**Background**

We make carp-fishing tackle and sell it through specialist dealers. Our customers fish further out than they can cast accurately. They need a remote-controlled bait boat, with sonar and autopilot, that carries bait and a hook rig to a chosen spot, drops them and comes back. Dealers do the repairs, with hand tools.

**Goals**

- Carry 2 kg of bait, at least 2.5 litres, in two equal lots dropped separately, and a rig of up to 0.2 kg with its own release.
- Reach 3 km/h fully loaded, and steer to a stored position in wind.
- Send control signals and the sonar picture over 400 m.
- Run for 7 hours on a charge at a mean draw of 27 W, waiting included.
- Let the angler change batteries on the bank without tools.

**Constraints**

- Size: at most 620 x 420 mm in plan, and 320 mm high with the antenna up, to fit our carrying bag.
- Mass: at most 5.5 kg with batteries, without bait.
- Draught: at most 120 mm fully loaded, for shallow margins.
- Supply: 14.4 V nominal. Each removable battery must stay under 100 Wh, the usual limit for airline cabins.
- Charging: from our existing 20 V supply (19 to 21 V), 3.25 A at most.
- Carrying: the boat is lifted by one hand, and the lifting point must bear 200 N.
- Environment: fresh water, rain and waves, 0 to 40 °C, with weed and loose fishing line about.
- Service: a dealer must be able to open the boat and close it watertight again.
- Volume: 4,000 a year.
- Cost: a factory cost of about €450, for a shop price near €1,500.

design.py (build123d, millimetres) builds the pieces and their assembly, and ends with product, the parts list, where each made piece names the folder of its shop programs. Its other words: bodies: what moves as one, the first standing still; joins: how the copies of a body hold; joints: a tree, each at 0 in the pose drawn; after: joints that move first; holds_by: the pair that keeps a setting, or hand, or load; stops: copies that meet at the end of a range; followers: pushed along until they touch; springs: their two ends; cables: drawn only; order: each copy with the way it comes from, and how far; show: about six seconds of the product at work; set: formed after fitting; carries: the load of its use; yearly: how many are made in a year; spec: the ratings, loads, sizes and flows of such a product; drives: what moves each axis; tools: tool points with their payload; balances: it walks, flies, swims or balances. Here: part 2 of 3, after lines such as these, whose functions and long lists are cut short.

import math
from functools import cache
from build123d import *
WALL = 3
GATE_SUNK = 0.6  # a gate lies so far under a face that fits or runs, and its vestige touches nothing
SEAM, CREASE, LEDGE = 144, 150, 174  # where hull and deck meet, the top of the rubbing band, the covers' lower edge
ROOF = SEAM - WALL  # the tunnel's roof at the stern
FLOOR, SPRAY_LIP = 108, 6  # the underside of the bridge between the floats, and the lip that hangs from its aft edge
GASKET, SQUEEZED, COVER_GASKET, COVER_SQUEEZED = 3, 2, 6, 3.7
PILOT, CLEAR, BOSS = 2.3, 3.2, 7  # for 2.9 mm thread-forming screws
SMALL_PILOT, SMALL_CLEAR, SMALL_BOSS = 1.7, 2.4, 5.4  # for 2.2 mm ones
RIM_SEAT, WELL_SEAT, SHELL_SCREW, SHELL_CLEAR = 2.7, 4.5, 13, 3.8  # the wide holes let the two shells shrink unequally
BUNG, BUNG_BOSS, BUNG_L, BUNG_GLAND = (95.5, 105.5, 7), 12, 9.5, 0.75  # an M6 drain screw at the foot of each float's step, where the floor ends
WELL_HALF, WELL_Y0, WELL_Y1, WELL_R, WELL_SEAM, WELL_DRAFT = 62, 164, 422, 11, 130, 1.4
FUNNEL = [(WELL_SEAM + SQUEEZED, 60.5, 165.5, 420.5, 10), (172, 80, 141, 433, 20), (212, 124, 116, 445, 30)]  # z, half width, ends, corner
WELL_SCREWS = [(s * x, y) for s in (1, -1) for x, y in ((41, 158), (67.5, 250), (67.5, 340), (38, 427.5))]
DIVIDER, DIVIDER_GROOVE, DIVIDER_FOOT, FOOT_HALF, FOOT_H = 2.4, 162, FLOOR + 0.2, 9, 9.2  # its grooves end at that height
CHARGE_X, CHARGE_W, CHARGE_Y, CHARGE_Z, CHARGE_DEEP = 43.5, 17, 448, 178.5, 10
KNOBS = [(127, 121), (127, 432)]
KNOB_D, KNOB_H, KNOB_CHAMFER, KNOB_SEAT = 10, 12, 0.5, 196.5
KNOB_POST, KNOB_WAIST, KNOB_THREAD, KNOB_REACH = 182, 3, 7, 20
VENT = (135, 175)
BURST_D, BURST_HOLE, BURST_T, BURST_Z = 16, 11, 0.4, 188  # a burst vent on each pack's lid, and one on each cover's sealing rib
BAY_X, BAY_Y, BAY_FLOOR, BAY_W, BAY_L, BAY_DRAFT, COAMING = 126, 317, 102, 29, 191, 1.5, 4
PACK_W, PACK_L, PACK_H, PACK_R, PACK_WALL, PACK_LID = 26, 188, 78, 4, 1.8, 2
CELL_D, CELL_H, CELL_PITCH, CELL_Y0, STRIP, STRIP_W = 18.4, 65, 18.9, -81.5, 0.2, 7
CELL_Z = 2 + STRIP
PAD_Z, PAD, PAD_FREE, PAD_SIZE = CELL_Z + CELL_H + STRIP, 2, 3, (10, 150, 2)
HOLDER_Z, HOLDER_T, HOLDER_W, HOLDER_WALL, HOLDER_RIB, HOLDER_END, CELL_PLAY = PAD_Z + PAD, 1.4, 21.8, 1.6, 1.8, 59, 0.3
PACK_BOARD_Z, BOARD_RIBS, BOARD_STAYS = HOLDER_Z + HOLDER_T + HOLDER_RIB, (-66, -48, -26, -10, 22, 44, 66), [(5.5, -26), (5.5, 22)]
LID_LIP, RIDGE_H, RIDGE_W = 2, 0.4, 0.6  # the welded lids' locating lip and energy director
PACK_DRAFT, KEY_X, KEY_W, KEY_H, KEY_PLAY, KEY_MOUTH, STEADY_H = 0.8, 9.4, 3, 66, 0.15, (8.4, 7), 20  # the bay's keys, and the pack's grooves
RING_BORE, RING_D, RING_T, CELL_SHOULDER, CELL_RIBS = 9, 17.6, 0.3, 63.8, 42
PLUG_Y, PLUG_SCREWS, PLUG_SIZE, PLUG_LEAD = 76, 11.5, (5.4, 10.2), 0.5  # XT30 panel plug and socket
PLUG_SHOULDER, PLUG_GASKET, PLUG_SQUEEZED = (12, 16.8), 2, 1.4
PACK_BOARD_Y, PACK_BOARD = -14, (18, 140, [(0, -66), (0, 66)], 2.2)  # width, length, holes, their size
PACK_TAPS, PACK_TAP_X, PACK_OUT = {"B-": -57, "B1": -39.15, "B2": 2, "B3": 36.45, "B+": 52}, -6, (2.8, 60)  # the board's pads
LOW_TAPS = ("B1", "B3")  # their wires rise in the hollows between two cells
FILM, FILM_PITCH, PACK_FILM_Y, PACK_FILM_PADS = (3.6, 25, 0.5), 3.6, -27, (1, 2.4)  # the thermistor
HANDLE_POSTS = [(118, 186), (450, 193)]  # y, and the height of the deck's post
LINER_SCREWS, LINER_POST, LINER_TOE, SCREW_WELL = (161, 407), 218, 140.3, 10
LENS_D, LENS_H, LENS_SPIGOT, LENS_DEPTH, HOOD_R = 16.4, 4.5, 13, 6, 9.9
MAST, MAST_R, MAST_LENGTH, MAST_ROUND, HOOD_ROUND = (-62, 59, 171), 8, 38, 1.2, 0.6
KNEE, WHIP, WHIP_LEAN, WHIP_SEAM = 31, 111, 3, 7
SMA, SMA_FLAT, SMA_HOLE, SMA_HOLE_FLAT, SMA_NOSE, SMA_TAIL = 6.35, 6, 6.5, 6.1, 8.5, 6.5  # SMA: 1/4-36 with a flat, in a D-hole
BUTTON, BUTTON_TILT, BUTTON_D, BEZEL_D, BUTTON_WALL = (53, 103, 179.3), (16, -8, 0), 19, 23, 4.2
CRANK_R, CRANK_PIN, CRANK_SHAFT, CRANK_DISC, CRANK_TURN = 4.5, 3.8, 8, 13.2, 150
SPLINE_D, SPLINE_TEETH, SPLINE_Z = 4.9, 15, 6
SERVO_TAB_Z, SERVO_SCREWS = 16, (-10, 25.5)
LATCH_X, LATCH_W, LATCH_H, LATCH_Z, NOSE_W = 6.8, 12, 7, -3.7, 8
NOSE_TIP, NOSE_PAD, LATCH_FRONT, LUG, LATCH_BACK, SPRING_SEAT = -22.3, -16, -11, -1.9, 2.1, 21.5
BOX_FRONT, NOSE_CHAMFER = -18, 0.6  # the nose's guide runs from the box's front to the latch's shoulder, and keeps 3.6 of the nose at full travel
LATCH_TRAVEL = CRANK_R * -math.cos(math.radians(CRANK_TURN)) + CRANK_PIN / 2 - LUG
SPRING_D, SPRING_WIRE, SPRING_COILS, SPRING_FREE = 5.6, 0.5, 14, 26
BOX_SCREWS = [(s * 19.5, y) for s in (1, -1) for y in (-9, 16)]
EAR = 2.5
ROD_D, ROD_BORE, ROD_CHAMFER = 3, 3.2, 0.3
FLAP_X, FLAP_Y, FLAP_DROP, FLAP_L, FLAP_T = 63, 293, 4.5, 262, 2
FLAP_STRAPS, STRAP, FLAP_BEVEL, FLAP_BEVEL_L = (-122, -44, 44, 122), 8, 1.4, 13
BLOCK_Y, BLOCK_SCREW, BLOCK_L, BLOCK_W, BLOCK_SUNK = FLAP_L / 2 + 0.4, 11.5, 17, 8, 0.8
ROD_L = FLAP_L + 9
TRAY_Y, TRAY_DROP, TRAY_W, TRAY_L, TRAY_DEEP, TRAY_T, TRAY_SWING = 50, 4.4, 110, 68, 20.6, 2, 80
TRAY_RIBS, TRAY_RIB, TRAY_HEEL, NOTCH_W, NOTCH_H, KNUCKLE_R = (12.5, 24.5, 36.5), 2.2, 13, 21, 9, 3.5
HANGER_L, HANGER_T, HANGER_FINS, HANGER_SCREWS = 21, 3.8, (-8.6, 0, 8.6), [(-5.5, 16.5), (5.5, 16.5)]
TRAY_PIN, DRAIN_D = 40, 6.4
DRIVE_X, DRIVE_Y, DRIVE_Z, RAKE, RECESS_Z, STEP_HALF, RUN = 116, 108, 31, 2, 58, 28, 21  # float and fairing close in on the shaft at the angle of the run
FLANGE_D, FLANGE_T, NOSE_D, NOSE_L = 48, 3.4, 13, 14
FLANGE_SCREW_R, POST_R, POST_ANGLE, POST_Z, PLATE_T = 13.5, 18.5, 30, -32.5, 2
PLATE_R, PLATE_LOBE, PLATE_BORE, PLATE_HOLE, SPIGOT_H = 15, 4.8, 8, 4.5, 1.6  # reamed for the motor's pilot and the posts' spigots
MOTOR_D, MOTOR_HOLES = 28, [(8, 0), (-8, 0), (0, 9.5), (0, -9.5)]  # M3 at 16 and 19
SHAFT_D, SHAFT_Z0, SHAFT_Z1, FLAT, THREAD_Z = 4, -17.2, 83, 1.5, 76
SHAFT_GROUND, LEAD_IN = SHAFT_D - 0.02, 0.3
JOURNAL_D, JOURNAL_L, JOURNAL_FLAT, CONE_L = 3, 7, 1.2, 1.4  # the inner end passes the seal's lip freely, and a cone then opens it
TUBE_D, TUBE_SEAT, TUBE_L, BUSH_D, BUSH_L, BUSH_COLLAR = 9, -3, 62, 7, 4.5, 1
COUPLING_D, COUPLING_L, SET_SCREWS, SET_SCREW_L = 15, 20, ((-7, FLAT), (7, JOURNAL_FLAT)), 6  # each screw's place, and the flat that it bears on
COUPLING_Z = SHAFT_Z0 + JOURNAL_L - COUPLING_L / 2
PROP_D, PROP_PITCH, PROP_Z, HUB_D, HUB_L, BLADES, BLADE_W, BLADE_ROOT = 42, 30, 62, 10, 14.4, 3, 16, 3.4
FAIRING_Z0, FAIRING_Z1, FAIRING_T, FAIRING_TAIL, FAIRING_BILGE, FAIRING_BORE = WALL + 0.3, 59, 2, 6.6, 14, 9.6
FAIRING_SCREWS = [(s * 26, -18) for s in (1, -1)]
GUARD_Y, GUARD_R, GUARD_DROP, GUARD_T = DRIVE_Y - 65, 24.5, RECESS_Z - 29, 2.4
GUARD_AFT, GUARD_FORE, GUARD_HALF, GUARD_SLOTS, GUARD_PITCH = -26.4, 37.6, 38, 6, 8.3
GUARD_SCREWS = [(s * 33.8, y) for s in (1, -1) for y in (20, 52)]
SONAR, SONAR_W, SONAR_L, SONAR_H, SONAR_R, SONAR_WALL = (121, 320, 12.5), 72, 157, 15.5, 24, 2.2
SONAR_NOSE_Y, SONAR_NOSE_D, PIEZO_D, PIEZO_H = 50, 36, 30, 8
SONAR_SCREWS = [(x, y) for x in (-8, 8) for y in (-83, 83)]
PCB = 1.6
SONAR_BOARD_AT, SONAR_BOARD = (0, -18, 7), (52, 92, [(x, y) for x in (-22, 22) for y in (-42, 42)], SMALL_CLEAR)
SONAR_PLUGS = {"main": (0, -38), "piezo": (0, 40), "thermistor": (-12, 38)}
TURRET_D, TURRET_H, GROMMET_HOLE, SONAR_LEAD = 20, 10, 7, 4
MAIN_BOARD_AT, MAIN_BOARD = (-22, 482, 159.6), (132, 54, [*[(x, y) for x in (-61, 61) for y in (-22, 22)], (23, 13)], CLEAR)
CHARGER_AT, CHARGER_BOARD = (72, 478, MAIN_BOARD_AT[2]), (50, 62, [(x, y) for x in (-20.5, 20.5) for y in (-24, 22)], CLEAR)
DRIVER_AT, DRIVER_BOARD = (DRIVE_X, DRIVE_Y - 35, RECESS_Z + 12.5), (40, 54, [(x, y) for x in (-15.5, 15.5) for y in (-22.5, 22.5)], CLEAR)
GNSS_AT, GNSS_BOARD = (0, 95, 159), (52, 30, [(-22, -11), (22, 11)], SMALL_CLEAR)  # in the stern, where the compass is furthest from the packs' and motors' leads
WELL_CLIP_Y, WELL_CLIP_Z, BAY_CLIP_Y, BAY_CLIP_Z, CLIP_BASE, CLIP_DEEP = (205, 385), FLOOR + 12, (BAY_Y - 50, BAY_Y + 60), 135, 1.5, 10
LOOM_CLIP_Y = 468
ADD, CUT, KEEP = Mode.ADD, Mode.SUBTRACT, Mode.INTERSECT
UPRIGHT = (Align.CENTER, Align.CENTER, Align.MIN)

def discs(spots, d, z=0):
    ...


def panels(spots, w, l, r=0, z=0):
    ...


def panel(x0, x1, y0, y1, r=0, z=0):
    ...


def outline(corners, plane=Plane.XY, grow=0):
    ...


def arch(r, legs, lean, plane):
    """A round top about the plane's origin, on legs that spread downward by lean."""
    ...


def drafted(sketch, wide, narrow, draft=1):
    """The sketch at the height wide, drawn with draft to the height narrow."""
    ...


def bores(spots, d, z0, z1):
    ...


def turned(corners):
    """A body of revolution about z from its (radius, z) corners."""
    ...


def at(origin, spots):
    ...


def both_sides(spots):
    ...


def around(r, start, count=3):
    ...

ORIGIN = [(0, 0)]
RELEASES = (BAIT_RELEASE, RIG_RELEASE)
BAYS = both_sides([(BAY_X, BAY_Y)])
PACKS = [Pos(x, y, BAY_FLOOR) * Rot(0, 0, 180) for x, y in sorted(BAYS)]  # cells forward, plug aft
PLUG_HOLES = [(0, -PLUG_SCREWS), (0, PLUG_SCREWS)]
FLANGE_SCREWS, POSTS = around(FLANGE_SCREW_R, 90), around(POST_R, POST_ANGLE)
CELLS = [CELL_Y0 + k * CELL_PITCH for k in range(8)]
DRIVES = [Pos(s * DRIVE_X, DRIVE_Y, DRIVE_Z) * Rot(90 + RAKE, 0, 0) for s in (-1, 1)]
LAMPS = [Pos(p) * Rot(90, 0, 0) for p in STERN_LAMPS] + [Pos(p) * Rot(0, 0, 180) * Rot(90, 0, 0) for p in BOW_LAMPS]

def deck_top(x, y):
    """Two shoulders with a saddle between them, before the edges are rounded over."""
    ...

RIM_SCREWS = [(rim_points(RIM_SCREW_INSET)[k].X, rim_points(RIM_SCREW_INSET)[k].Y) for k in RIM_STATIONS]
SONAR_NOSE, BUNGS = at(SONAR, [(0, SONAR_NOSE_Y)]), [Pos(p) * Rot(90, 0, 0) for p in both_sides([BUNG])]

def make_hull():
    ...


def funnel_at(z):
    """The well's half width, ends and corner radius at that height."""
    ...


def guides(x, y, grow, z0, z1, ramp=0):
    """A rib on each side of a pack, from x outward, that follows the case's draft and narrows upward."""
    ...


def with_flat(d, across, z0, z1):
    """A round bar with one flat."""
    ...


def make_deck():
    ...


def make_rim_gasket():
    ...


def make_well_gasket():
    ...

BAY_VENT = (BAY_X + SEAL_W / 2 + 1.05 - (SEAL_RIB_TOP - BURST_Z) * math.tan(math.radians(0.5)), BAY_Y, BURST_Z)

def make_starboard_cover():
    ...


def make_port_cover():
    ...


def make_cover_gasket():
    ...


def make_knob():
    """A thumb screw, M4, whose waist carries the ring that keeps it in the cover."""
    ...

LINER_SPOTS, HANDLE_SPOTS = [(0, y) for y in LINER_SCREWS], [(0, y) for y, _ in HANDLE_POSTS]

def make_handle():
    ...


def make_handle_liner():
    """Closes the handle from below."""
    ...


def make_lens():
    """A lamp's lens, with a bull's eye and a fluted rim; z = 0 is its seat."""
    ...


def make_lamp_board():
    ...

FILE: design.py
# Bait well, flaps and rig tray

def divider_hollow():
    """The room under the divider's foot."""
    toe = FOOT_HALF - 1.8
    with BuildPart() as hollow:
        extrude(outline([(DIVIDER_FOOT - 1, -toe - 1), (DIVIDER_FOOT + toe, 0), (DIVIDER_FOOT - 1, toe + 1)], Plane.YZ.offset(WELL_Y0)), WELL_Y1 - WELL_Y0, dir=(1, 0, 0))
    return hollow.part


def make_divider():
    """Splits the well in two, up to the level of the saddle."""
    low, (y0, y1) = FUNNEL[0][0], FUNNEL[0][2:4]
    bend, _, aft, fore, _ = FUNNEL[1]
    top_aft, top_fore = deck_top(0, aft) - 0.5, deck_top(0, fore) - 0.5
    end_aft, end_fore = funnel_at(top_aft)[1] + 0.4, funnel_at(top_fore)[2] - 0.4
    corners = [(y0 + 0.7, DIVIDER_FOOT), (y1 - 0.7, DIVIDER_FOOT), (y1 - 0.7, low - 0.3), (y1, low), (fore, bend), (end_fore, top_fore),
               (end_aft, top_aft), (aft, bend), (y0, low), (y0 + 0.7, low - 0.3)]
    gable = [(DIVIDER_FOOT, FOOT_HALF), (DIVIDER_FOOT + 1, FOOT_HALF), (DIVIDER_FOOT + FOOT_H, DIVIDER / 2)]
    with BuildPart() as divider:
        extrude(outline(corners), DIVIDER / 2, both=True)
        with BuildPart():
            extrude(outline(gable + [(z, -x) for z, x in gable[::-1]], Plane.YZ.offset(y0)), y1 - y0, dir=(1, 0, 0))
            extrude(panel(y0 + 0.7, y1 - 0.7, FLOOR - 2, low), FOOT_HALF + 1, both=True, taper=1, mode=KEEP)
        add(divider_hollow(), mode=CUT)
        extrude(panel(y0 + 8, y1 - 8, top_aft - 5, top_aft - 1, 1.5), DIVIDER / 2 + 0.8, both=True, taper=30)  # a stiffening bead
    return divider.part


def rod_slots(length, straps, strap):
    """A hinge's bore along y, as slots open below and, at the straps, above, so that the mould needs no core."""
    with BuildPart() as below:
        extrude(arch(ROD_BORE / 2, 6, 1, Plane.XZ), length / 2, both=True)
        extrude(panels([(0, y) for y in straps], 8, strap, z=-8), 16, mode=CUT)
    with BuildPart() as above:
        for y in straps:
            extrude(arch(ROD_BORE / 2, 6, 1, Plane((0, y, 0), (-1, 0, 0), (0, -1, 0))), strap / 2, both=True)
    return below.part, above.part


def make_bait_flap():
    """About its rod, which runs along y."""
    top, leaf = FLAP_DROP - 0.5, 0.5 - FLAP_X
    under, bay = top - FLAP_T, (FLAP_L - 14) / 4
    with BuildPart() as flap:
        with BuildSketch(Plane.XZ):
            with BuildLine():
                Polyline((0, top), (leaf, top), (leaf, under), (-KNUCKLE_R - 0.1, under), (-KNUCKLE_R, -KNUCKLE_R), (top - 1.1, -KNUCKLE_R), (top, 0))
                RadiusArc((top, 0), (0, top), -top)
            make_face()
        extrude(amount=FLAP_L / 2, both=True)
        with BuildPart():  # crossed ribs against twist
            x0, x1 = leaf + 1.5, -2
            add(drafted(panel(x0, x1, -2 * bay - 0.8, 2 * bay + 0.8), under, -KNUCKLE_R), mode=ADD)
            for y in (bay * (k - 1.5) for k in range(4)):
                middle, corners = ((x0 - KNUCKLE_R) / 2 + 0.4, y), [(x0 + 0.8, y - bay / 2), (0.8 - KNUCKLE_R, y - bay / 2), (0.8 - KNUCKLE_R, y + bay / 2), (x0 + 0.8, y + bay / 2)]
                for a, b in zip(corners, corners[1:] + corners[:1]):
                    add(drafted(outline([middle, a, b], grow=-0.6), -KNUCKLE_R - 0.5, under), mode=CUT)
        for s in (1, -1):  # a bevel leads the corner onto the latch's slope
            bevel = [(s * (FLAP_L / 2 - FLAP_BEVEL), top), (s * FLAP_L / 2, top), (s * FLAP_L / 2, top - FLAP_BEVEL)]
            extrude(outline(bevel, Plane.YZ.offset(leaf)), FLAP_BEVEL_L, dir=(1, 0, 0), mode=CUT)
        for slots in rod_slots(FLAP_L, FLAP_STRAPS, STRAP):
            add(slots, mode=CUT)
    return flap.part


def make_rod_block():
    """Traps one end of a flap's rod, which comes from -y."""
    top = FLAP_DROP + BLOCK_SUNK
    with BuildPart() as block:
        extrude(panel(-BLOCK_W / 2, BLOCK_W / 2, 0, BLOCK_L - GATE_SUNK, z=top - 3), 3)
        extrude(arch(KNUCKLE_R, top - 2.5, 2, Plane((0, 0, 0), (-1, 0, 0), (0, -1, 0))), -7)
        with Locations(Rot(-90, 0, 0)):
            Cylinder(ROD_D / 2 + 0.05, 4.4, align=UPRIGHT, mode=CUT)
            Cone(ROD_D / 2 + 0.45, ROD_D / 2 + 0.05, 0.4, align=UPRIGHT, mode=CUT)
        add(bores([(0, BLOCK_SCREW)], CLEAR, 0, top), mode=CUT)
    return block.part


def rod(length):
    with BuildPart() as bar:
        Cylinder(ROD_D / 2, length)
        chamfer(bar.edges().filter_by(GeomType.CIRCLE), ROD_CHAMFER)
    return bar.part


def make_flap_rod():
    return rod(ROD_L)


def make_tray_pin():  # the grooves in its middle third are left off
    return rod(TRAY_PIN)


TRAY_RIB_SPOTS = [(s * x, 0) for s in (1, -1) for x in TRAY_RIBS]
TRAY_BACK = ROD_BORE / 2 + 0.1
TRAY_RIB_BACK = [(0.2 - KNUCKLE_R, 0), (-TRAY_HEEL, 2 - TRAY_DEEP)]


def tray_room():
    return drafted(panel(TRAY_T - TRAY_W / 2, TRAY_W / 2 - TRAY_T, TRAY_BACK + TRAY_T, TRAY_L + 5, 1.5), 4, TRAY_T - TRAY_DEEP, 0.6)


def tray_notch():
    return drafted(panel(-NOTCH_W / 2 - 0.2, NOTCH_W / 2 + 0.2, -6, 8), 5, -NOTCH_H)


def tray_slots():
    return [Rot(0, 0, 90) * slots for slots in rod_slots(TRAY_W, [x for x, _ in TRAY_RIB_SPOTS], 2 * TRAY_RIB)]


def make_rig_tray():
    """The rig hopper, a scoop that the bridge closes in front. About its pin, which runs along x."""
    half = TRAY_W / 2
    with BuildPart() as tray:
        add(drafted(panel(-half, half, TRAY_BACK, TRAY_L), 0, -TRAY_DEEP, 0.6))
        extrude(panel(-half, half, TRAY_BACK, TRAY_L), 3)
        add(tray_room(), mode=CUT)
        with BuildPart() as knuckle:
            with Locations(Rot(0, 90, 0)):
                Cylinder(KNUCKLE_R, TRAY_W)
            fillet(knuckle.edges().filter_by(GeomType.CIRCLE), 0.8)
        with BuildPart():  # six ribs, which run on under the floor
            add(drafted(panels([(x, TRAY_L / 4) for x, _ in TRAY_RIB_SPOTS], TRAY_RIB, TRAY_L + 4), 0, -TRAY_DEEP - 1.2, 0.5))
            extrude(outline([*TRAY_RIB_BACK, (1.5 - TRAY_HEEL, -TRAY_DEEP - 1), (TRAY_L - 22, -TRAY_DEEP - 1),
                             (TRAY_L - 18, 0.5 - TRAY_DEEP), (TRAY_BACK + 1, 0.5 - TRAY_DEEP), (TRAY_BACK + 1, 0)], Plane.YZ), half, both=True, mode=KEEP)
        extrude(panels(both_sides([(half - 1, TRAY_L - 8)]), 1.6, 6, z=2), TRAY_DROP - 2.4)  # pips that stop it shut
        add(drafted(panel(-TRAY_RIBS[0], TRAY_RIBS[0], TRAY_BACK + 1, TRAY_BACK + TRAY_T + 1.2), 1 - TRAY_DEEP, -NOTCH_H))  # backs the wall where it stops open
        add(tray_notch(), mode=CUT)
        add(bores(HANGER_SCREWS, DRAIN_D, -TRAY_DEEP - 2, 0), mode=CUT)  # drains, through which the hanger is screwed on
        for slots in tray_slots():
            add(slots, mode=CUT)
    return tray.part


def make_tray_hanger():
    """Holds the tray's pin in the middle; its three fins stop the tray open."""
    half, swing = NOTCH_W / 2 - 0.3, math.radians(TRAY_SWING)
    stop = [((TRAY_BACK + d * 0.01) * math.cos(swing) - d * math.sin(swing), -(TRAY_BACK + d * 0.01) * math.sin(swing) - d * math.cos(swing)) for d in (11.5, 6.8)]
    with BuildPart() as hanger:
        extrude(panel(-half, half, 0, HANGER_L, z=TRAY_DROP), -HANGER_T)
        extrude(arch(KNUCKLE_R, TRAY_DROP, 2, Plane((0, 0, 0), (0, -1, 0), (1, 0, 0))), half, both=True)
        with BuildPart():
            extrude(outline([(3, TRAY_DROP), (stop[0][0] - 0.2, TRAY_DROP), *stop, (-4.6, -6), (-1.5, -7.6), (2, -7.4)], Plane.YZ), half, both=True)
            add(drafted(panels([(x, 0) for x in HANGER_FINS], 2.2, 40), TRAY_DROP, -9), mode=KEEP)
        with Locations(Rot(0, 90, 0)):
            Cylinder(ROD_D / 2 - 0.03, 2 * half, mode=CUT)
        add(bores(HANGER_SCREWS, 6, 0, TRAY_DROP - EAR), mode=CUT)
        add(bores(HANGER_SCREWS, CLEAR, 0, TRAY_DROP), mode=CUT)
    return hanger.part


# Releases

def spline_section(play, z):
    """The servo's 15-tooth spline."""
    tips, roots = around(SPLINE_D / 2 + play, 0, SPLINE_TEETH), around(SPLINE_D / 2 - 0.3 + play, 180 / SPLINE_TEETH, SPLINE_TEETH)
    return outline([p for pair in zip(tips, roots) for p in pair], Plane.XY.offset(z))


def make_crank():
    r, top = CRANK_SHAFT / 2, SPLINE_Z + 3
    with BuildPart() as crank:
        add(turned([(1.7, 0.1), (CRANK_DISC / 2, 0.1), (CRANK_DISC / 2, 2), (r, 2), (r, top - 0.5), (r - 0.3, top), (0, top), (0, 4.2), (1.6, 4.2)]))
        extrude(panel(-r, r, CRANK_DISC / 2 - GATE_SUNK, CRANK_DISC), top, mode=CUT)  # a flat for the gate
        add(bores([(0, -CRANK_R)], CRANK_PIN, LATCH_Z + 0.5, 1))
        extrude(spline_section(-0.02, SPLINE_Z), 3, mode=CUT)
    return crank.part


def make_latch():
    """z = 0 is its middle, and the floor that the crank's pin sweeps over."""
    half, h, nose = LATCH_W / 2, LATCH_H / 2, NOSE_W / 2

    def plan(back):
        return outline([(nose - NOSE_CHAMFER, NOSE_TIP), (nose, NOSE_TIP + NOSE_CHAMFER), (nose, back), (-nose, back), (-nose, NOSE_TIP + NOSE_CHAMFER), (NOSE_CHAMFER - nose, NOSE_TIP)])

    with BuildPart() as latch:
        add(drafted(panel(-half, half, LATCH_FRONT, LATCH_BACK), 0, -h, 0.6))
        add(drafted(panel(-half, half, LUG, LATCH_BACK), 0, h, 0.6))
        with BuildPart():  # the nose, sloped at 45 degrees for the flap to click past, with a pad that runs under the hull
            extrude(plan(NOSE_PAD + 1), -LATCH_Z - 2.5)
            add(drafted(panel(-nose, nose, NOSE_PAD, NOSE_PAD + 1.5), 0, h, 0.6))
            add(drafted(plan(LATCH_FRONT + 1), 0, -h, 0.6))
            extrude(outline([(NOSE_TIP, 0), (NOSE_TIP + h, -h), (NOSE_TIP, -h)], Plane.YZ), half, both=True, mode=CUT)
        with Locations(Pos(0, LATCH_BACK - 1) * Rot(-90, 0, 0)):  # the spring's spigot
            Cone(SPRING_D / 2 - SPRING_WIRE - 0.1, 1.8, 7, align=UPRIGHT)
    return latch.part


BOX_FLOOR = LATCH_Z - LATCH_H / 2
LATCHES = [(-LATCH_X, 0), (LATCH_X, 0)]
BOX_DRAINS = at((0, SPRING_SEAT - 5), LATCHES)


def nose_slots():
    """The noses' guides, chamfered where they open into the box."""
    half, mouth = NOSE_W / 2 + 0.3, LATCH_FRONT - NOSE_CHAMFER
    side = [(half, BOX_FRONT - 2), (half, mouth), (half + 2 * NOSE_CHAMFER, mouth + 2 * NOSE_CHAMFER)]
    with BuildPart() as slots:
        for latch in LATCHES:
            add(drafted(outline(at(latch, side + [(-x, y) for x, y in side[::-1]])), 0, BOX_FLOOR, 0.6))
    return slots.part


def make_latch_box():
    half, stop = LATCH_X + LATCH_W / 2 + 0.3, LATCH_BACK + LATCH_TRAVEL + 0.2
    with BuildPart() as box:
        add(drafted(panel(-half - 2, half + 2, LATCH_FRONT - 2, stop + 2, 2), 0, BOX_FLOOR - 2))
        add(drafted(panel(-half, half, BOX_FRONT, 0, 1), 0, BOX_FLOOR - 2))
        add(drafted(panel(1 - half, half - 1, 0, SPRING_SEAT + 2, 2), 0, BOX_FLOOR - 2))
        extrude(panels([(0, y) for x, y in BOX_SCREWS if x > 0], 2 * BOX_SCREWS[0][0] + 8, 8, 3), -EAR)
        with BuildPart(mode=CUT):
            add(drafted(panel(-half, half, LATCH_FRONT - 0.04, stop), 0, BOX_FLOOR, 0.6))
            add(drafted(panels([(x, (stop - 2 + SPRING_SEAT + 0.04) / 2) for x, _ in LATCHES], SPRING_D + 0.8, SPRING_SEAT + 2.04 - stop), 0, BOX_FLOOR, 0.6))
            add(nose_slots())
            add(drafted(panel(-0.55, 0.55, LATCH_FRONT - 1, stop + 1), BOX_FLOOR - 1, LATCH_Z - 0.4), mode=CUT)
            add(drafted(panel(-1.9, 1.9, stop + 1.8, SPRING_SEAT), 0, BOX_FLOOR))
            add(drafted(panel(-0.8, 0.8, BOX_FRONT + 1.8, LATCH_FRONT - 1.8), 0, BOX_FLOOR + 1, 0.6))
            add(bores(BOX_SCREWS, CLEAR, -EAR, 0))
            add(bores(BOX_DRAINS, 3, BOX_FLOOR - 3, BOX_FLOOR + 1))
    return box.part


def make_latch_spring():
    with BuildPart() as spring:
        add(bores(ORIGIN, SPRING_D, 0, SPRING_SEAT - LATCH_BACK))
        add(bores(ORIGIN, SPRING_D - 2 * SPRING_WIRE, 0, SPRING_SEAT), mode=CUT)
    return spring.part


def make_servo():
    middle = sum(SERVO_SCREWS) / 2
    with BuildPart() as servo:
        extrude(panels([(middle, 0)], 29, 13, 1, SERVO_TAB_Z - 3), 26)
        extrude(panels([(middle, 0)], 41, 12, 1, SERVO_TAB_Z), 2)
        add(bores(ORIGIN, 11, SPLINE_Z + 4, SERVO_TAB_Z))
        add(bores(ORIGIN, SPLINE_D + 0.2, SPLINE_Z, SERVO_TAB_Z), mode=CUT)
        add(bores([(x, 0) for x in SERVO_SCREWS], SMALL_CLEAR, SERVO_TAB_Z, SERVO_TAB_Z + 2), mode=CUT)
    return servo.part


def make_servo_output():
    with BuildPart() as output:
        extrude(spline_section(0, SPLINE_Z), 3.5)
        add(bores(ORIGIN, SPLINE_D + 0.1, SPLINE_Z + 3.5, SERVO_TAB_Z - 0.1))
    return output.part


# Drives

def make_drive_flange():
    """Carries the stern tube, the lip seal and, on three posts, the motor."""
    hub, seat = TUBE_SEAT - 6.6, TUBE_D / 2 + 0.03
    with BuildPart() as flange:
        add(drafted(discs(ORIGIN, FLANGE_D), 0, -FLANGE_T))
        add(drafted(discs(ORIGIN, NOSE_D), 0, NOSE_L, 0.6))
        add(drafted(discs(ORIGIN, 15.6), -1, hub))
        add(drafted(discs(FLANGE_SCREWS, 8.4), -1, hub + 0.6))
        add(drafted(discs(POSTS, BOSS), -1, POST_Z, 0.5))
        add(bores(POSTS, PLATE_HOLE - 0.1, POST_Z - SPIGOT_H, POST_Z))
        for k in range(6):
            add(Rot(0, 0, 30 + 60 * k) * drafted(panel(6, FLANGE_D / 2 - 1, -0.9, 0.9), -1, hub + 1.6))
        add(turned([(0, TUBE_SEAT), (seat, TUBE_SEAT), (seat, 0), (seat + 0.13, NOSE_L - LEAD_IN), (seat + 0.4, NOSE_L), (0, NOSE_L)]), mode=CUT)
        add(turned([(0, TUBE_SEAT + 1), (2.5, TUBE_SEAT + 1), (2.5, TUBE_SEAT - 2), (5.5, TUBE_SEAT - 2), (5.5, hub + 0.5), (5.8, hub), (0, hub)]), mode=CUT)  # lip seal 4 x 11 x 4
        add(turned([(18.7, 1), (21.4, 1), (21.4, -1.5), (18.7, -1.5)]), mode=CUT)  # O-ring 38 x 2
        add(bores(FLANGE_SCREWS, 4, -7, 0), mode=CUT)
        add(drafted(discs(POSTS, PILOT + 0.1), POST_Z - SPIGOT_H, -FLANGE_T - 4.4, 0.5), mode=CUT)
    return flange.part


def make_motor_plate():
    with BuildPart() as plate:
        with BuildSketch():
            Circle(PLATE_R)
            with PolarLocations(POST_R / 2, 3, POST_ANGLE):
                SlotCenterToCenter(POST_R, 2 * PLATE_LOBE)
        extrude(amount=PLATE_T)
        add(bores(ORIGIN, PLATE_BORE, 0, PLATE_T), mode=CUT)
        add(bores(POSTS, PLATE_HOLE, 0, PLATE_T), mode=CUT)
        add(bores(MOTOR_HOLES, CLEAR, 0, PLATE_T), mode=CUT)
    return plate.part


def make_motor_stator():
    with BuildPart() as stator:
        r, pilot = MOTOR_D / 2, PLATE_BORE / 2 - 0.015
        add(turned([(2.03, SPIGOT_H), (pilot - LEAD_IN, SPIGOT_H), (pilot, SPIGOT_H - LEAD_IN), (pilot, 0), (r - 1, 0), (r, -1), (r, -6), (4.5, -6), (4.5, -9), (11.3, -9), (11.3, -27), (4.5, -27), (4.5, -29.9), (2.03, -29.9)]))
        add(bores(MOTOR_HOLES, 3, -5, 0), mode=CUT)
    return stator.part


def make_motor_rotor():
    with BuildPart() as rotor:
        r, tip = MOTOR_D / 2, COUPLING_Z - COUPLING_L / 2 + JOURNAL_L - POST_Z + PLATE_T
        add(turned([(0, tip), (1.7, tip), (SHAFT_GROUND / 2, tip - 0.3), (SHAFT_GROUND / 2, -30), (11.6, -30), (11.6, -7), (r, -7), (r, -31.5), (r - 1.5, -33), (0, -33)]))
        add(bores(around(7.5, 0, 6), 5, -33, -30), mode=CUT)
        extrude(panel(-3, 3, FLAT, 3, z=tip), -7, mode=CUT)
    return rotor.part


def make_coupling():
    """A bought slit coupling, whose middle bends."""
    r, half, motor, shaft = COUPLING_D / 2, COUPLING_L / 2, SHAFT_D / 2, JOURNAL_D / 2
    with BuildPart() as coupling:
        add(turned([(motor + LEAD_IN, -half), (r - LEAD_IN, -half), (r, LEAD_IN - half), (r, half - LEAD_IN), (r - LEAD_IN, half), (shaft + LEAD_IN, half), (shaft, half - LEAD_IN),
                    (shaft, half - JOURNAL_L), (motor, half - JOURNAL_L), (motor, LEAD_IN - half)]))
        for k in range(4):
            extrude(Rot(0, 0, 90 * k) * panel(-r, r, -r, r / 2, z=1.5 * k - 2.5), 0.5, mode=CUT)
        with Locations(*[Pos(0, 0, z) * Rot(-90, 0, 0) for z, _ in SET_SCREWS]):
            Cylinder(1.5, COUPLING_D, align=UPRIGHT, mode=CUT)  # M3
    return coupling.part


RELIEF_D, RELIEF_W, SET_FLAT = 2.3, 1, 6.4


def make_propeller_shaft():
    r, journal, cone = SHAFT_GROUND / 2, JOURNAL_D / 2 - 0.01, SHAFT_Z0 + JOURNAL_L
    with BuildPart() as shaft:
        add(turned([(0, SHAFT_Z0), (journal - LEAD_IN, SHAFT_Z0), (journal, SHAFT_Z0 + LEAD_IN), (journal, cone), (r, cone + CONE_L), (r, THREAD_Z), (RELIEF_D / 2, THREAD_Z),
                    (RELIEF_D / 2, THREAD_Z + RELIEF_W), (1.5, THREAD_Z + RELIEF_W), (1.5, SHAFT_Z1 - 0.4), (1.1, SHAFT_Z1), (0, SHAFT_Z1)]))  # M3
        extrude(panels([(0, FLAT + 1), (0, -FLAT - 1)], 6, 2, z=PROP_Z), THREAD_Z - PROP_Z, mode=CUT)
        extrude(panel(-3, 3, JOURNAL_FLAT, 3, z=SHAFT_Z0), SET_FLAT, mode=CUT)
    return shaft.part


def make_stern_tube():
    """Reamed through for a bush at each end, and packed with grease between them."""
    r, bore = TUBE_D / 2, BUSH_D / 2
    with BuildPart() as tube:
        add(turned([(bore, LEAD_IN), (bore + LEAD_IN, 0), (r - LEAD_IN, 0), (r, LEAD_IN), (r, TUBE_L - LEAD_IN), (r - LEAD_IN, TUBE_L), (bore + LEAD_IN, TUBE_L), (bore, TUBE_L - LEAD_IN)]))
    return tube.part


def make_shaft_bush():
    """Its bore allows for closing in the press."""
    bore, r, collar = SHAFT_D / 2 + 0.1, BUSH_D / 2 + 0.04, TUBE_D / 2 - 0.1
    with BuildPart() as bush:
        add(turned([(bore, BUSH_COLLAR), (collar, BUSH_COLLAR), (collar, 0), (r, 0), (r, 0.5 - BUSH_L), (r - 0.2, -BUSH_L), (bore + 0.2, -BUSH_L), (bore, 0.3 - BUSH_L)]))
        extrude(panel(-collar, collar, collar - GATE_SUNK, TUBE_D), BUSH_COLLAR, mode=CUT)  # a flat for the gate
    return bush.part


def make_lip_seal():
    with BuildPart() as seal:
        add(turned([(5.5, 0), (5.5, -4), (2.6, -4), (2, -1.2), (2, -0.8), (2.6, 0), (3.2, 0), (3.2, -2.8), (4.4, -2.8), (4.4, 0)]))
    return seal.part


BLADE_STATIONS = [(1.5, 2.4), (6, 2.3), (10.5, 1.9), (15, 1.6), (19.5, 1.4), (24, 1.3)]  # radius, thickness along the axis


def blade_slope(r):
    return PROP_PITCH / (2 * math.pi * math.hypot(r, 3))


def blade_plan(grow):
    with BuildSketch(Plane.XY.offset(-HUB_L)) as plan:
        with Locations(((PROP_D / 2 + BLADE_ROOT) / 2, 0)):
            Ellipse((PROP_D / 2 - BLADE_ROOT) / 2 + grow, BLADE_W / 2 + grow)
    return plan.sketch


def blade_section(r, thick):
    reach = BLADE_W / 2 + 2
    rise = reach * blade_slope(r)
    with BuildSketch(Plane.YZ.offset(r)) as section:
        with BuildLine():
            for s in (1, -1):
                Bezier((-s * reach, -s * rise + s * 0.4), (0, s * (thick - 0.4)), (s * reach, s * rise + s * 0.4))
                Line((s * reach, s * rise + s * 0.4), (s * reach, s * rise - s * 0.4))
        make_face()
    return section.sketch


def make_starboard_propeller():
    """Right-handed."""
    with BuildPart() as blade:
        loft([blade_section(*station) for station in BLADE_STATIONS])
        extrude(blade_plan(0), 2 * HUB_L, mode=KEEP)
    with BuildPart() as propeller:
        add(turned([(0, -HUB_L / 2), (HUB_D / 2 - 0.1, -HUB_L / 2), (HUB_D / 2, 0), (HUB_D / 2 - 0.1, HUB_L / 2), (0, HUB_L / 2)]))
        with PolarLocations(0, BLADES):
            add(blade.part)
        with BuildSketch():
            Circle(SHAFT_D / 2 + 0.04)
            Rectangle(6, 2 * FLAT + 0.08, mode=KEEP)
        extrude(amount=HUB_L, both=True, mode=CUT)
    return propeller.part


def make_port_propeller():
    with BuildPart() as propeller:
        mirror(make_starboard_propeller(), Plane.XZ)
    return propeller.part


SHAFT_LINE = Pos(0, 0, DRIVE_Z - RECESS_Z) * Rot(90 + RAKE, 0, 0)


def fairing_body(wall):
    """From the outline of the float's step down to the stern tube; with wall, the room in it, which is open at the top and the front."""
    def section(z):
        t, grow = (z - FAIRING_Z0) / (FAIRING_Z1 - FAIRING_Z0), wall / math.cos(math.radians(RUN))
        half, below, r = (a + (b - a) * t - grow for a, b in ((STEP_HALF - 1, FAIRING_TAIL), (DRIVE_Z - 1, FAIRING_TAIL + 0.4), (FAIRING_BILGE, FAIRING_TAIL - 0.6)))
        top, lean = RECESS_Z - DRIVE_Z + 4 + wall, math.tan(math.radians(1))
        with BuildSketch(Plane(SHAFT_LINE * Pos(0, 0, z))) as cut:
            Polygon((half + top * lean, top), (-half - top * lean, top), (below * lean - half, -below), (half - below * lean, -below), align=None)
            fillet(cut.vertices().group_by(Axis.Y)[0], r)
        return cut.sketch

    # Its lower corners are hollowed, so that the drain screw comes out past either
    room = BUNG_BOSS / 2 + 0.8 + wall
    x, z = DRIVE_X - BUNG[0] - room, BUNG[2] - RECESS_Z + room
    with BuildSketch(Plane.XZ) as hollows:
        Polygon((x, z), (x - 0.6, z - 20), (x + 30, z - 20), (x + 30, z), align=None)
        fillet(hollows.vertices().sort_by_distance((x, z, 0))[0], room)
        mirror(about=Plane.YZ)
    with BuildPart() as body:
        loft([section(FAIRING_Z0 - wall), section(FAIRING_Z1 - wall)], ruled=True)
        if not wall:
            fillet(body.faces().sort_by(Axis.Y)[0].edges().sort_by(Axis.Z)[:-1], 3)
        extrude(hollows.sketch, FAIRING_Z1, both=True, mode=CUT)
    return body.part


def fairing_port(length):
    return Pos((SHAFT_LINE * Pos(0, 0, FAIRING_Z1 - 2)).position) * Rot(90, 0, 0) * bores(ORIGIN, FAIRING_BORE, -4, length)


def make_fairing():
    """A free-flooding skeg that leads the water from the float to the propeller, and parts the jet astern."""
    x, y = FAIRING_SCREWS[0]
    with BuildPart() as fairing:
        add(fairing_body(0))
        extrude(panel(-DRIVE_X, DRIVE_X, -DRIVE_Y, DRIVE_Y), 10, mode=CUT)
        add(drafted(panels([(0, y)], 2 * x + 7, 8, 3), 0, -EAR))
        add(fairing_body(FAIRING_T), mode=CUT)
        add(fairing_port(4), mode=CUT)
        add(bores(FAIRING_SCREWS, CLEAR, -EAR, 0), mode=CUT)
    return fairing.part


def guard_tub(wall):
    with BuildPart() as tub:
        extrude(arch(GUARD_R + GUARD_T - wall, GUARD_DROP + wall, 5, Plane((0, 0, -GUARD_DROP), (-1, 0, 0), (0, -1, 0))), 50, both=True)
        extrude(outline([(GUARD_AFT + wall, 3), (GUARD_AFT + 6 + wall, -60), (GUARD_FORE + wall, -60), (GUARD_FORE + 1 + wall, 3)], Plane.YZ), 40, both=True, mode=KEEP)
    return tub.part

def make_weed_guard():
    """A cage round the propeller, whose front hoop closes round the fairing."""
    arm, end = GUARD_SCREWS[1][0] - 3.9, GUARD_SCREWS[1][1] + 4.5
    side = [(33, GUARD_AFT - 2.6), (33, 0), (GUARD_HALF, 14), (GUARD_HALF, end), (arm, end), (arm, GUARD_FORE + 2), (GUARD_R, GUARD_FORE + 2)]
    with BuildPart() as guard:
        add(guard_tub(0))
        with BuildSketch() as flange:
            Polygon(*side, *[(-x, y) for x, y in side[::-1]], align=None)
            fillet([v for v in flange.vertices() if abs(v.Y - GUARD_FORE - 2) > 0.1], 3.5)
        extrude(amount=-EAR)
        add(guard_tub(GUARD_T), mode=CUT)
        with BuildPart(mode=CUT):
            for x0, x1 in ((1.2, 15.5), (18, 30.2)):
                add(drafted(panels(both_sides([((x0 + x1) / 2, -11 + GUARD_PITCH * k) for k in range(GUARD_SLOTS)]), x1 - x0, 6), 1, -62, 0.5))
            for x0, x1 in ((1.2, 8.2), (10.6, 17.4), (19.8, 30.2)):
                add(drafted(panel(x0, x1, GUARD_AFT, -16.4) + panel(-x1, -x0, GUARD_AFT, -16.4), 1, -62, 0.5))
        add(bores(GUARD_SCREWS, CLEAR, -EAR, 0), mode=CUT)
    return guard.part


# Battery packs

def key_grooves(wall):
    """The grooves that take the bay's keys, with flared mouths."""
    (w, high), x = KEY_MOUTH, KEY_X - KEY_PLAY - wall
    rows = ((-1, w / 2 + 0.4), (high + wall / 2, KEY_W / 2))
    with BuildPart() as grooves:
        loft([panel(x + z * math.tan(math.radians(PACK_DRAFT)), BAY_W / 2, PLUG_Y - half - wall, PLUG_Y + half + wall, z=z) for z, half in rows])
        mirror(about=Plane.YZ)
        add(guides(KEY_X, PLUG_Y, KEY_PLAY + wall, -1, KEY_H + 4 + wall))
    return grooves.part


def make_pack_case():
    inner = PACK_W - 2 * PACK_WALL
    with BuildPart() as case:
        add(drafted(panels(ORIGIN, PACK_W, PACK_L, PACK_R), PACK_H, 0, PACK_DRAFT))
        add(key_grooves(0), mode=CUT)
        with BuildPart(mode=CUT):
            add(drafted(panels(ORIGIN, inner, PACK_L - 2 * PACK_WALL, PACK_R - PACK_WALL), PACK_H, CELL_Z - STRIP, PACK_DRAFT))
            add(key_grooves(PACK_WALL), mode=CUT)
            ribs = both_sides([(STRIP_W / 2 + 4.7, y + CELL_PITCH / 2) for y in CELLS])  # between the cells, but for where a wire rises
            ribs = [(x, y) for x, y in ribs if x > 0 or all(abs(PACK_BOARD_Y + PACK_TAPS[name] - y) > 1 for name in LOW_TAPS)]
            add(drafted(panels(ribs, 8, 2.3), 0, CELL_RIBS, 0.5), mode=CUT)
            add(drafted(discs(at((0, PLUG_Y), PLUG_HOLES), SMALL_BOSS - 0.4), 0, 7), mode=CUT)
        extrude(panels([(0, PLUG_Y)], 8.8, 13.4), CELL_Z, mode=CUT)
        add(bores(at((0, PLUG_Y), PLUG_HOLES), SMALL_PILOT, 1.6, 7), mode=CUT)
    return case.part


def before_welding(lid, w, l, r):
    """A lid as it is moulded. An energy director runs along the middle of its case's rim, and melts into the flash trap beside it."""
    flank = math.degrees(math.atan((RIDGE_W / 2 - 0.05) / RIDGE_H))
    with BuildPart() as moulding:
        add(lid)
        for inside, tip, mode in ((0, -RIDGE_H, ADD), (RIDGE_W + 0.05, RIDGE_H, CUT)):
            with BuildPart(mode=mode):
                for grow, wide, narrow, side in ((RIDGE_W / 2 - inside, 0, tip, ADD), (-0.05 - inside, tip, 0, CUT)):
                    add(drafted(panels(ORIGIN, w + 2 * grow, l + 2 * grow, r + grow), wide, narrow, flank), mode=side)
    return moulding.part


def make_pack_lid():
    """As welded."""
    posts, vent = at((0, PACK_BOARD_Y), PACK_BOARD[2] + BOARD_STAYS), [(0, PLUG_Y)]
    with BuildPart() as lid:
        extrude(panels(ORIGIN, PACK_W, PACK_L, PACK_R), PACK_LID)
        with BuildPart():
            extrude(panels(ORIGIN, PACK_W - 2 * PACK_WALL - 0.2, PACK_L - 2 * PACK_WALL - 0.2, PACK_R - PACK_WALL), -LID_LIP)
            extrude(panels(ORIGIN, PACK_W - 2 * PACK_WALL - 2.6, PACK_L - 2 * PACK_WALL - 2.6, 1), -LID_LIP, mode=CUT)
        add(drafted(discs(posts, 3.4), 0, PACK_BOARD_Z + PCB + 0.05 - PACK_H))
        add(drafted(panels(ORIGIN, 2.2, 50, 1), PACK_LID, PACK_LID + 9))  # the tab that it is lifted by
        with BuildPart(mode=CUT):  # the burst vent's seat, over a hole with a cross that keeps fingers out
            add(bores(vent, BURST_HOLE, 0, PACK_LID))
            for size in ((BURST_D, 1.4), (1.4, BURST_D)):
                extrude(panels(vent, *size), PACK_LID, mode=CUT)
            add(bores(vent, BURST_D + 0.6, PACK_LID - BURST_T, PACK_LID))
    return lid.part


def moulded_pack_lid():
    return before_welding(make_pack_lid(), PACK_W - PACK_WALL, PACK_L - PACK_WALL, PACK_R - PACK_WALL / 2)


def make_cell_holder():
    """A rigid insulator between the strips and the board, which the lid presses onto the cell pad."""
    half, inside, seat = HOLDER_W / 2, HOLDER_W / 2 - HOLDER_WALL, HOLDER_T + HOLDER_RIB
    y0, y1, top = PACK_WALL + 0.3 - PACK_L / 2, PLUG_Y - KEY_W / 2 - PACK_WALL + 0.3, PACK_H - LID_LIP - HOLDER_Z
    pegs = at((0, PACK_BOARD_Y), PACK_BOARD[2])
    with BuildPart() as holder:
        add(drafted(panel(-half, half, y0, y1, PACK_R - PACK_WALL), 0, top, 0.5))
        add(drafted(panel(-inside, inside, y0 + HOLDER_WALL, y1 + 2, 0.8), top, HOLDER_T, 0.5), mode=CUT)
        extrude(panel(0.1 - inside, inside - 0.1, HOLDER_END, y1 + 2), HOLDER_T, mode=CUT)  # the way for the leads to the socket, and for gas to the vent
        add(drafted(panels([(0, PACK_BOARD_Y + y) for y in BOARD_RIBS], HOLDER_W - 1, 1.2), 1, seat, 0.5))
        add(drafted(discs(pegs, 3.8), 1, seat))
        add(drafted(discs(pegs, PACK_BOARD[3] - 0.15), seat, seat + PCB - 0.2, 3))
        for k, y in enumerate(CELLS):  # two lugs stop each cell, on its base or on its insulator ring
            end = CELL_SHOULDER + RING_T if k // 2 % 2 else CELL_H
            add(drafted(panels(both_sides([(PAD_SIZE[0] / 2 + 1.8, y)]), 1.4, 4), 0, CELL_Z + end + CELL_PLAY - HOLDER_Z))
        for s, y, w in (*[(-1, y, 4) for y in PACK_TAPS.values()], (1, PACK_FILM_PADS[1], 7)):  # notches for the taps' and the thermistor's leads
            add(drafted(panels([(s * half, PACK_BOARD_Y + y)], 5, w + 0.2), top, 0, 0.5), mode=CUT)
    return holder.part


def make_burst_vent():
    return bores(ORIGIN, BURST_D, 0, BURST_T)


def make_cell_pad():
    with BuildPart() as pad:
        extrude(panels(ORIGIN, *PAD_SIZE), PAD_FREE)
    return pad.part


def make_cell():
    r = CELL_D / 2
    return turned([(0, 0), (r - 0.4, 0), (r, 0.5), (r, CELL_SHOULDER - 0.5), (r - 0.4, CELL_SHOULDER), (3.3, CELL_SHOULDER), (3.3, CELL_H), (0, CELL_H)])


def make_insulator_ring():
    """Covers the can's rim round a cell's positive end."""
    with BuildPart() as paper:
        add(bores(ORIGIN, RING_D, 0, RING_T))
        add(bores(ORIGIN, RING_BORE, 0, RING_T), mode=CUT)
    return paper.part


def nickel_strip(cells):
    with BuildPart() as strip:
        extrude(panels(ORIGIN, STRIP_W, (cells - 1) * CELL_PITCH + 9), STRIP)
    return strip.part


def make_thermistor():
    with BuildPart() as film:
        Box(*FILM, align=UPRIGHT)
    return film.part


def make_cable_clip():
    """z = 0 is its adhesive face, and the leads run along y."""
    top = CLIP_BASE + CLIP_DEEP
    with BuildPart() as clip:
        extrude(panels(ORIGIN, 16, 16, 2), CLIP_BASE)
        extrude(outline([(-5.7, 0), (-4.5, 0), (-4.5, top), (4.5, top), (4.5, CLIP_BASE + 1), (5.7, CLIP_BASE + 1), (5.7, top + 1.2), (-5.7, top + 1.2)], Plane.XZ), 3, both=True)
    return clip.part


def make_bay_plug():
    """z = 0 is the bay's floor."""
    with BuildPart() as plug:
        extrude(panels(ORIGIN, PLUG_SHOULDER[0], 2 * PLUG_SCREWS + 5, 2, -9), 2)
        extrude(panels(ORIGIN, *PLUG_SHOULDER, 1, -7), 7 - WALL - PLUG_SQUEEZED)
        extrude(panels(ORIGIN, *PLUG_SIZE, z=-13), 20)
        chamfer(plug.faces().sort_by(Axis.Z)[-1].edges(), PLUG_LEAD)
        add(bores(PLUG_HOLES, SMALL_CLEAR, -9, -7), mode=CUT)
    return plug.part


def make_plug_gasket():
    """Seals the plug's shoulder to the underside of the bay."""
    with BuildPart() as gasket:
        extrude(panels(ORIGIN, *PLUG_SHOULDER, 1), PLUG_GASKET)
        extrude(panels(ORIGIN, *PLUG_SIZE), PLUG_GASKET, mode=CUT)
    return gasket.part


def make_pack_socket():
    with BuildPart() as socket:
        extrude(panels(ORIGIN, 9, 2 * PLUG_SCREWS + 5, 2, 7), 2)
        extrude(panels(ORIGIN, 8.4, 13, z=0.2), 13)
        extrude(panels(ORIGIN, 5.5, 10.3), 7.2, mode=CUT)
        chamfer(socket.faces().sort_by(Axis.Z)[0].inner_wires()[0].edges(), PLUG_LEAD)
        add(bores(PLUG_HOLES, SMALL_CLEAR, 7, 9), mode=CUT)
    return socket.part


# Sonar

def make_sonar_case():
    nose, posts = [(0, SONAR_NOSE_Y)], at(SONAR_BOARD_AT, SONAR_BOARD[2])
    with BuildPart() as case:
        add(drafted(panels(ORIGIN, SONAR_W, SONAR_L, SONAR_R), 0, SONAR_H))
        extrude(panels(ORIGIN, 24, SONAR_L + 17, 4), EAR)
        add(drafted(discs(nose, SONAR_NOSE_D), 0, -SONAR[2], 0.8))
        with BuildPart(mode=CUT):
            add(drafted(panels(ORIGIN, SONAR_W - 2 * SONAR_WALL, SONAR_L - 2 * SONAR_WALL, SONAR_R - SONAR_WALL), SONAR_H, SONAR_WALL, 0.6))
            add(drafted(discs(posts, SMALL_BOSS), 1, SONAR_BOARD_AT[2]), mode=CUT)
            add(drafted(discs(nose, SONAR_NOSE_D - 2 * SONAR_WALL), SONAR_WALL + 1, 2 - SONAR[2], 0.8))
        add(bores(posts, SMALL_PILOT, 1.5, SONAR_BOARD_AT[2]), mode=CUT)
        add(bores(SONAR_SCREWS, CLEAR, 0, EAR), mode=CUT)
    return case.part


TURRET = at(SONAR_BOARD_AT, [SONAR_PLUGS["main"]])


def make_sonar_lid():
    """As welded."""
    with BuildPart() as lid:
        extrude(panels(ORIGIN, SONAR_W - 0.6, SONAR_L - 0.6, SONAR_R - 0.3), 2)
        with BuildPart():
            for inside, mode in ((SONAR_WALL + 0.1, ADD), (SONAR_WALL + 1.3, CUT)):
                extrude(panels(ORIGIN, SONAR_W - 2 * inside, SONAR_L - 2 * inside, SONAR_R - inside), -LID_LIP, mode=mode)
        add(drafted(discs(TURRET, TURRET_D), 2, TURRET_H + 2))  # a turret over the board's plug carries the lead's grommet
        add(drafted(discs(TURRET, TURRET_D - 4), 0, TURRET_H), mode=CUT)
        add(bores(TURRET, GROMMET_HOLE, TURRET_H, TURRET_H + 2), mode=CUT)
    return lid.part


def moulded_sonar_lid():
    inside = SONAR_WALL + SONAR_H * math.tan(math.radians(1))
    return before_welding(make_sonar_lid(), SONAR_W - inside, SONAR_L - inside, SONAR_R - inside / 2)


def make_grommet():
    """Drawn stretched over its lead, and a little into its hole."""
    bore, waist = SONAR_LEAD / 2, GROMMET_HOLE / 2 + 0.35
    return turned([(bore, -2), (waist - 0.6, -2), (waist + 0.4, -0.5), (waist + 0.4, 0), (waist, 0), (waist, 2), (waist + 2, 2), (waist + 2, 3.2), (bore + 1, 4.5), (bore, 4.5)])


def make_transducer():
    return bores(ORIGIN, PIEZO_D, 0, PIEZO_H)


# Antenna, button, sockets

def hexagon(across, z):
    return outline(around(across / math.sqrt(3), 0, 6), Plane.XY.offset(z))


def nut(across, d, height):
    with BuildPart() as body:
        extrude(hexagon(across, 0), height)
        add(bores(ORIGIN, d, 0, height), mode=CUT)
    return body.part


def make_antenna_socket():
    """Fitted from inside, its collar on an O-ring 6.4 x 0.8; z = 0 is the outer face of its boss."""
    seat = -WALL - 0.04
    with BuildPart() as socket:
        add(with_flat(SMA, SMA_FLAT, seat, SMA_NOSE))
        add(turned([(0, seat), (SMA / 2, seat), (SMA / 2, seat - 0.56), (4.2, seat - 0.56), (4.2, seat), (4.5, seat), (4.5, seat - 1.5), (2, seat - 1.5), (2, -SMA_TAIL), (0, -SMA_TAIL)]))
    return socket.part


def make_antenna_plug():
    with BuildPart() as plug:
        add(turned([(SMA / 2, 5.5), (4.2, 5.5), (4.7, 6), (4.7, 13), (2.5, 13), (2.5, 18), (0, 18), (0, SMA_NOSE), (SMA / 2, SMA_NOSE)]))
        add(bores(around(4.9, 0, 20), 0.9, 5.5, 12.4), mode=CUT)
    return plug.part


def make_antenna_swivel():
    with BuildPart() as swivel:
        add(turned([(2.53, 13.1), (4.8, 13.1), (4.8, KNEE - 8.2), (4.3, KNEE - 7.7), (0, KNEE - 7.7), (0, 18.1), (2.53, 18.1)]))
        with BuildSketch(Plane.XZ):
            with Locations((0, KNEE - 4)):
                SlotCenterToCenter(8, 7.6, rotation=90)
        extrude(amount=1.8, both=True)
        with Locations(Pos(0, 0, KNEE) * Rot(90, 0, 0)):
            Cylinder(1.2, 9)
    return swivel.part


def make_antenna_whip():
    """About its knee; a seam parts the sheath from the knuckle."""
    with BuildPart() as whip:
        add(turned([(0, -5.3), (4.6, -5.3), (5.2, -4.6), (5.2, WHIP_SEAM - 0.3), (4.9, WHIP_SEAM), (5.2, WHIP_SEAM + 0.3), (5.2, 44),
                    (3.1, WHIP - 13), (3.4, WHIP - 12), (3.3, WHIP - 2), (2.2, WHIP - 0.4), (0, WHIP)]))
        extrude(panel(-6, 4.1, -1.85, 1.85, z=-6), 10.6, mode=CUT)
        with Locations(Rot(90, 0, 0)):
            Cylinder(1.23, 12, mode=CUT)
    return whip.part


def make_button():
    r = BEZEL_D / 2
    return turned([(0, -22), (8, -22), (8, -14), (BUTTON_D / 2, -14), (BUTTON_D / 2, 0), (r, 0), (r, 1.2), (r - 1.2, 2.4), (7.8, 2.4), (7.8, -6), (0, -6)])


def make_button_cap():
    return turned([(0, -4.5), (7.7, -4.5), (7.7, 1.4), (6.8, 1.4), (6.6, 2.4), (0, 2.6)])


def make_charging_socket():
    with BuildPart() as socket:
        extrude(panel(-CHARGE_W / 2, CHARGE_W / 2, -CHARGE_DEEP, 0, 1), 10.4)
        extrude(panel(1.2 - CHARGE_W / 2, CHARGE_W / 2 - 1.2, -11, -5, z=1.2), 8, mode=CUT)
    return socket.part


# Standard parts

def tapping_screw(d, length):
    head, high, point = {2.2: (4.2, 1.8, 1.8), 2.9: (5.5, 2.4, 2.3)}[d]
    with BuildPart() as screw:
        add(turned([(0, -length), (d / 10, -length), (d / 2, point - length), (d / 2, 0), (head / 2, 0), (head / 2, high * 0.55), (head / 3, high), (0, high)]))
        for w, l in ((d, d / 4), (d / 4, d)):
            extrude(panels(ORIGIN, w, l, z=high), -high / 2, mode=CUT)
    return screw.part


def socket_screw(d, length, head, key):
    """head: (radius, z) from under its rim to its top."""
    top = head[-1][1] if head else 0
    with BuildPart() as screw:
        add(turned([(0, -length), (d * 0.38, -length), (d / 2, d * 0.12 - length), (d / 2, 0), *head, (0, top)]))
        extrude(hexagon(key, top), -d * 0.4, mode=CUT)
    return screw.part


def sleeve(bore, d, z0, z1):
    return turned([(bore / 2, z0), (d / 2, z0), (d / 2, z1), (bore / 2, z1)])


def o_ring(bore, cord):
    with BuildPart() as seal:
        Torus((bore + cord) / 2, cord / 2)
    return seal.part


def lock_nut():
    with BuildPart() as body:
        add(nut(5.5, 3, 2.4))
        add(turned([(1.5, 2.4), (2.6, 2.4), (2.2, 4), (1.5, 4)]))
    return body.part


# Where the units sit

FLIP = Rot(180, 0, 0)
CELL_SEATS = [p * Pos(0, y, CELL_Z) * (Pos() if k // 2 % 2 else Pos(0, 0, CELL_H) * FLIP) for p in PACKS for k, y in enumerate(CELLS)]
MAIN, CHARGER, GNSS = Pos(MAIN_BOARD_AT) * FLIP, Pos(CHARGER_AT) * FLIP, Pos(GNSS_AT) * Rot(0, 0, 180)
UNITS = [Pos(r) for r in RELEASES]
LATCH_SEATS = [UNITS[0] * Pos(-LATCH_X, 0, LATCH_Z), UNITS[0] * Pos(LATCH_X, 0, LATCH_Z), UNITS[1] * Pos(LATCH_X, 0, LATCH_Z)]
FLAPS = [Pos(-FLAP_X, FLAP_Y, FLOOR - FLAP_DROP) * Rot(0, 0, 180), Pos(FLAP_X, FLAP_Y, FLOOR - FLAP_DROP)]
TRAY = Pos(0, TRAY_Y, ROOF - TRAY_DROP)
FAIRINGS = [Pos(s * DRIVE_X, DRIVE_Y, RECESS_Z) for s in (-1, 1)]
BURST_VENTS = [*[p * Pos(0, PLUG_Y, PACK_H + PACK_LID - BURST_T) for p in PACKS], *[Pos(s * BAY_VENT[0], *BAY_VENT[1:]) * Rot(0, s * 90.5, 0) for s in (1, -1)]]
GUARDS = [Pos(s * DRIVE_X, GUARD_Y, RECESS_Z) for s in (-1, 1)]
DRIVERS = [Pos(s * DRIVER_AT[0], *DRIVER_AT[1:]) for s in (-1, 1)]
MOTORS = [d * Pos(0, 0, POST_Z - PLATE_T) for d in DRIVES]
ANTENNA = Pos(MAST) * Rot(0, 90, 0)
LENSES = [lamp * Pos(0, 0, -0.2) for lamp in LAMPS]
LAMP_BOARDS = [lens * Pos(0, 0, -LENS_DEPTH - PCB) for lens in LENSES]
SUNK = (GASKET - SQUEEZED) / 2
FILMS = [*[p * Pos(0, PACK_FILM_Y, PAD_Z) for p in PACKS], Pos(*SONAR_NOSE[0], 2 + PIEZO_H) * Pos(0, -6) * Rot(0, 0, 90)]
WELL_CLIP_X = WELL_HALF + WALL - (WELL_CLIP_Z - FLOOR) * math.tan(math.radians(WELL_DRAFT))
BAY_CLIP_X = BAY_X - BAY_W / 2 - WALL + (LEDGE + COAMING - BAY_CLIP_Z) * math.tan(math.radians(BAY_DRAFT))
WELL_CLIPS = [Pos(s * WELL_CLIP_X, y, WELL_CLIP_Z) * Rot(0, s * (90 - WELL_DRAFT), 0) for s in (-1, 1) for y in WELL_CLIP_Y]
BAY_CLIPS = [Pos(s * BAY_CLIP_X, y, BAY_CLIP_Z) * Rot(0, -s * (90 + BAY_DRAFT), 0) for s in (-1, 1) for y in BAY_CLIP_Y]
LOOM_CLIP = Pos(0, LOOM_CLIP_Y, FLOOR + WALL) * Rot(0, 0, -90)

if __name__ == "__main__":
    screw, small_screw, shell_screw = tapping_screw(2.9, 9.5), tapping_screw(2.2, 6.5), tapping_screw(2.9, SHELL_SCREW)
    drain_screw = socket_screw(6, 8, [(6, 0), (6, 1.2), (5.25, 1.2), (4.75, 2), (2.8, 3.3)], 4)
    flange_screw = socket_screw(3, 8, [(2.75, 0), (2.75, 2.7), (2.5, 3)], 2.5)
    handle_screw = socket_screw(5, 10, [(4.25, 0), (4.25, 4.5), (3.85, 5)], 4)
    motor_screw, set_screw = socket_screw(3, 6, [(2.85, 0), (2.85, 0.3), (2.4, 0.9), (1.4, 1.65)], 2), socket_screw(3, SET_SCREW_L, [], 1.5)
    knob, lens, lamp_board, flap, block, cell = make_knob(), make_lens(), make_lamp_board(), make_bait_flap(), make_rod_block(), make_cell()
    link, tab, paper, bush, cover_gasket = nickel_strip(4), nickel_strip(2), make_insulator_ring(), make_shaft_bush(), make_cover_gasket()
    assembly = Compound(children=[
        make_hull(),  # Hull-1
        make_deck(),  # Deck-1
        Pos(0, 0, SEAM - SUNK) * make_rim_gasket(),  # Rim gasket-1
        Pos(0, 0, WELL_SEAM - SUNK) * make_well_gasket(),  # Well gasket-1
        *[Pos(*s, SEAM - RIM_SEAT) * FLIP * shell_screw for s in RIM_SCREWS],  # Rim screw
        *[Pos(*s, WELL_SEAM - WELL_SEAT) * FLIP * shell_screw for s in WELL_SCREWS],  # Well screw
        *[bung * Pos(0, 0, -BUNG_GLAND) * sleeve(6, 7, -8, 0) for bung in BUNGS],  # Drain insert
        *[bung * Pos(0, 0, -BUNG_GLAND / 2) * o_ring(7, 1) for bung in BUNGS],  # Drain seal
        *[bung * drain_screw for bung in BUNGS],  # Drain screw
        make_starboard_cover(),  # Starboard cover-1
        make_port_cover(),  # Port cover-1
        *[Pos(*s, LEDGE - (COVER_GASKET - COVER_SQUEEZED) / 2) * cover_gasket for s in BAYS],  # Cover gasket
        *[Pos(*s, KNOB_SEAT) * knob for s in both_sides(KNOBS)],  # Knob
        *[Pos(*s, KNOB_SEAT + KNOB_THREAD - KNOB_REACH + 2) * o_ring(3, 1.5) for s in both_sides(KNOBS)],  # Knob keeper
        *[Pos(*s, KNOB_POST) * sleeve(4, 5, -6, 0) for s in both_sides(KNOBS)],  # Knob insert
        Pos(*VENT, LEDGE) * bores(ORIGIN, 12, 0, 0.4),  # Vent-1
        make_handle(),  # Handle-1
        make_handle_liner(),  # Handle liner-1
        *[Pos(*s, LINER_POST + 2.5) * screw for s in LINER_SPOTS],  # Liner screw
        *[Pos(0, y, top + 3) * handle_screw for y, top in HANDLE_POSTS],  # Handle screw
        *[Pos(0, y, top) * sleeve(5, 6, -8, 0) for y, top in HANDLE_POSTS],  # Handle insert
        *[place * lens for place in LENSES[:4]],  # Stern lens
        *[place * lens for place in LENSES[4:]],  # Bow lens
        *[place * lamp_board for place in LAMP_BOARDS[:4]],  # Stern lamp board
        *[place * lamp_board for place in LAMP_BOARDS[4:]],  # Bow lamp board
        ANTENNA * make_antenna_socket(),  # Antenna socket-1
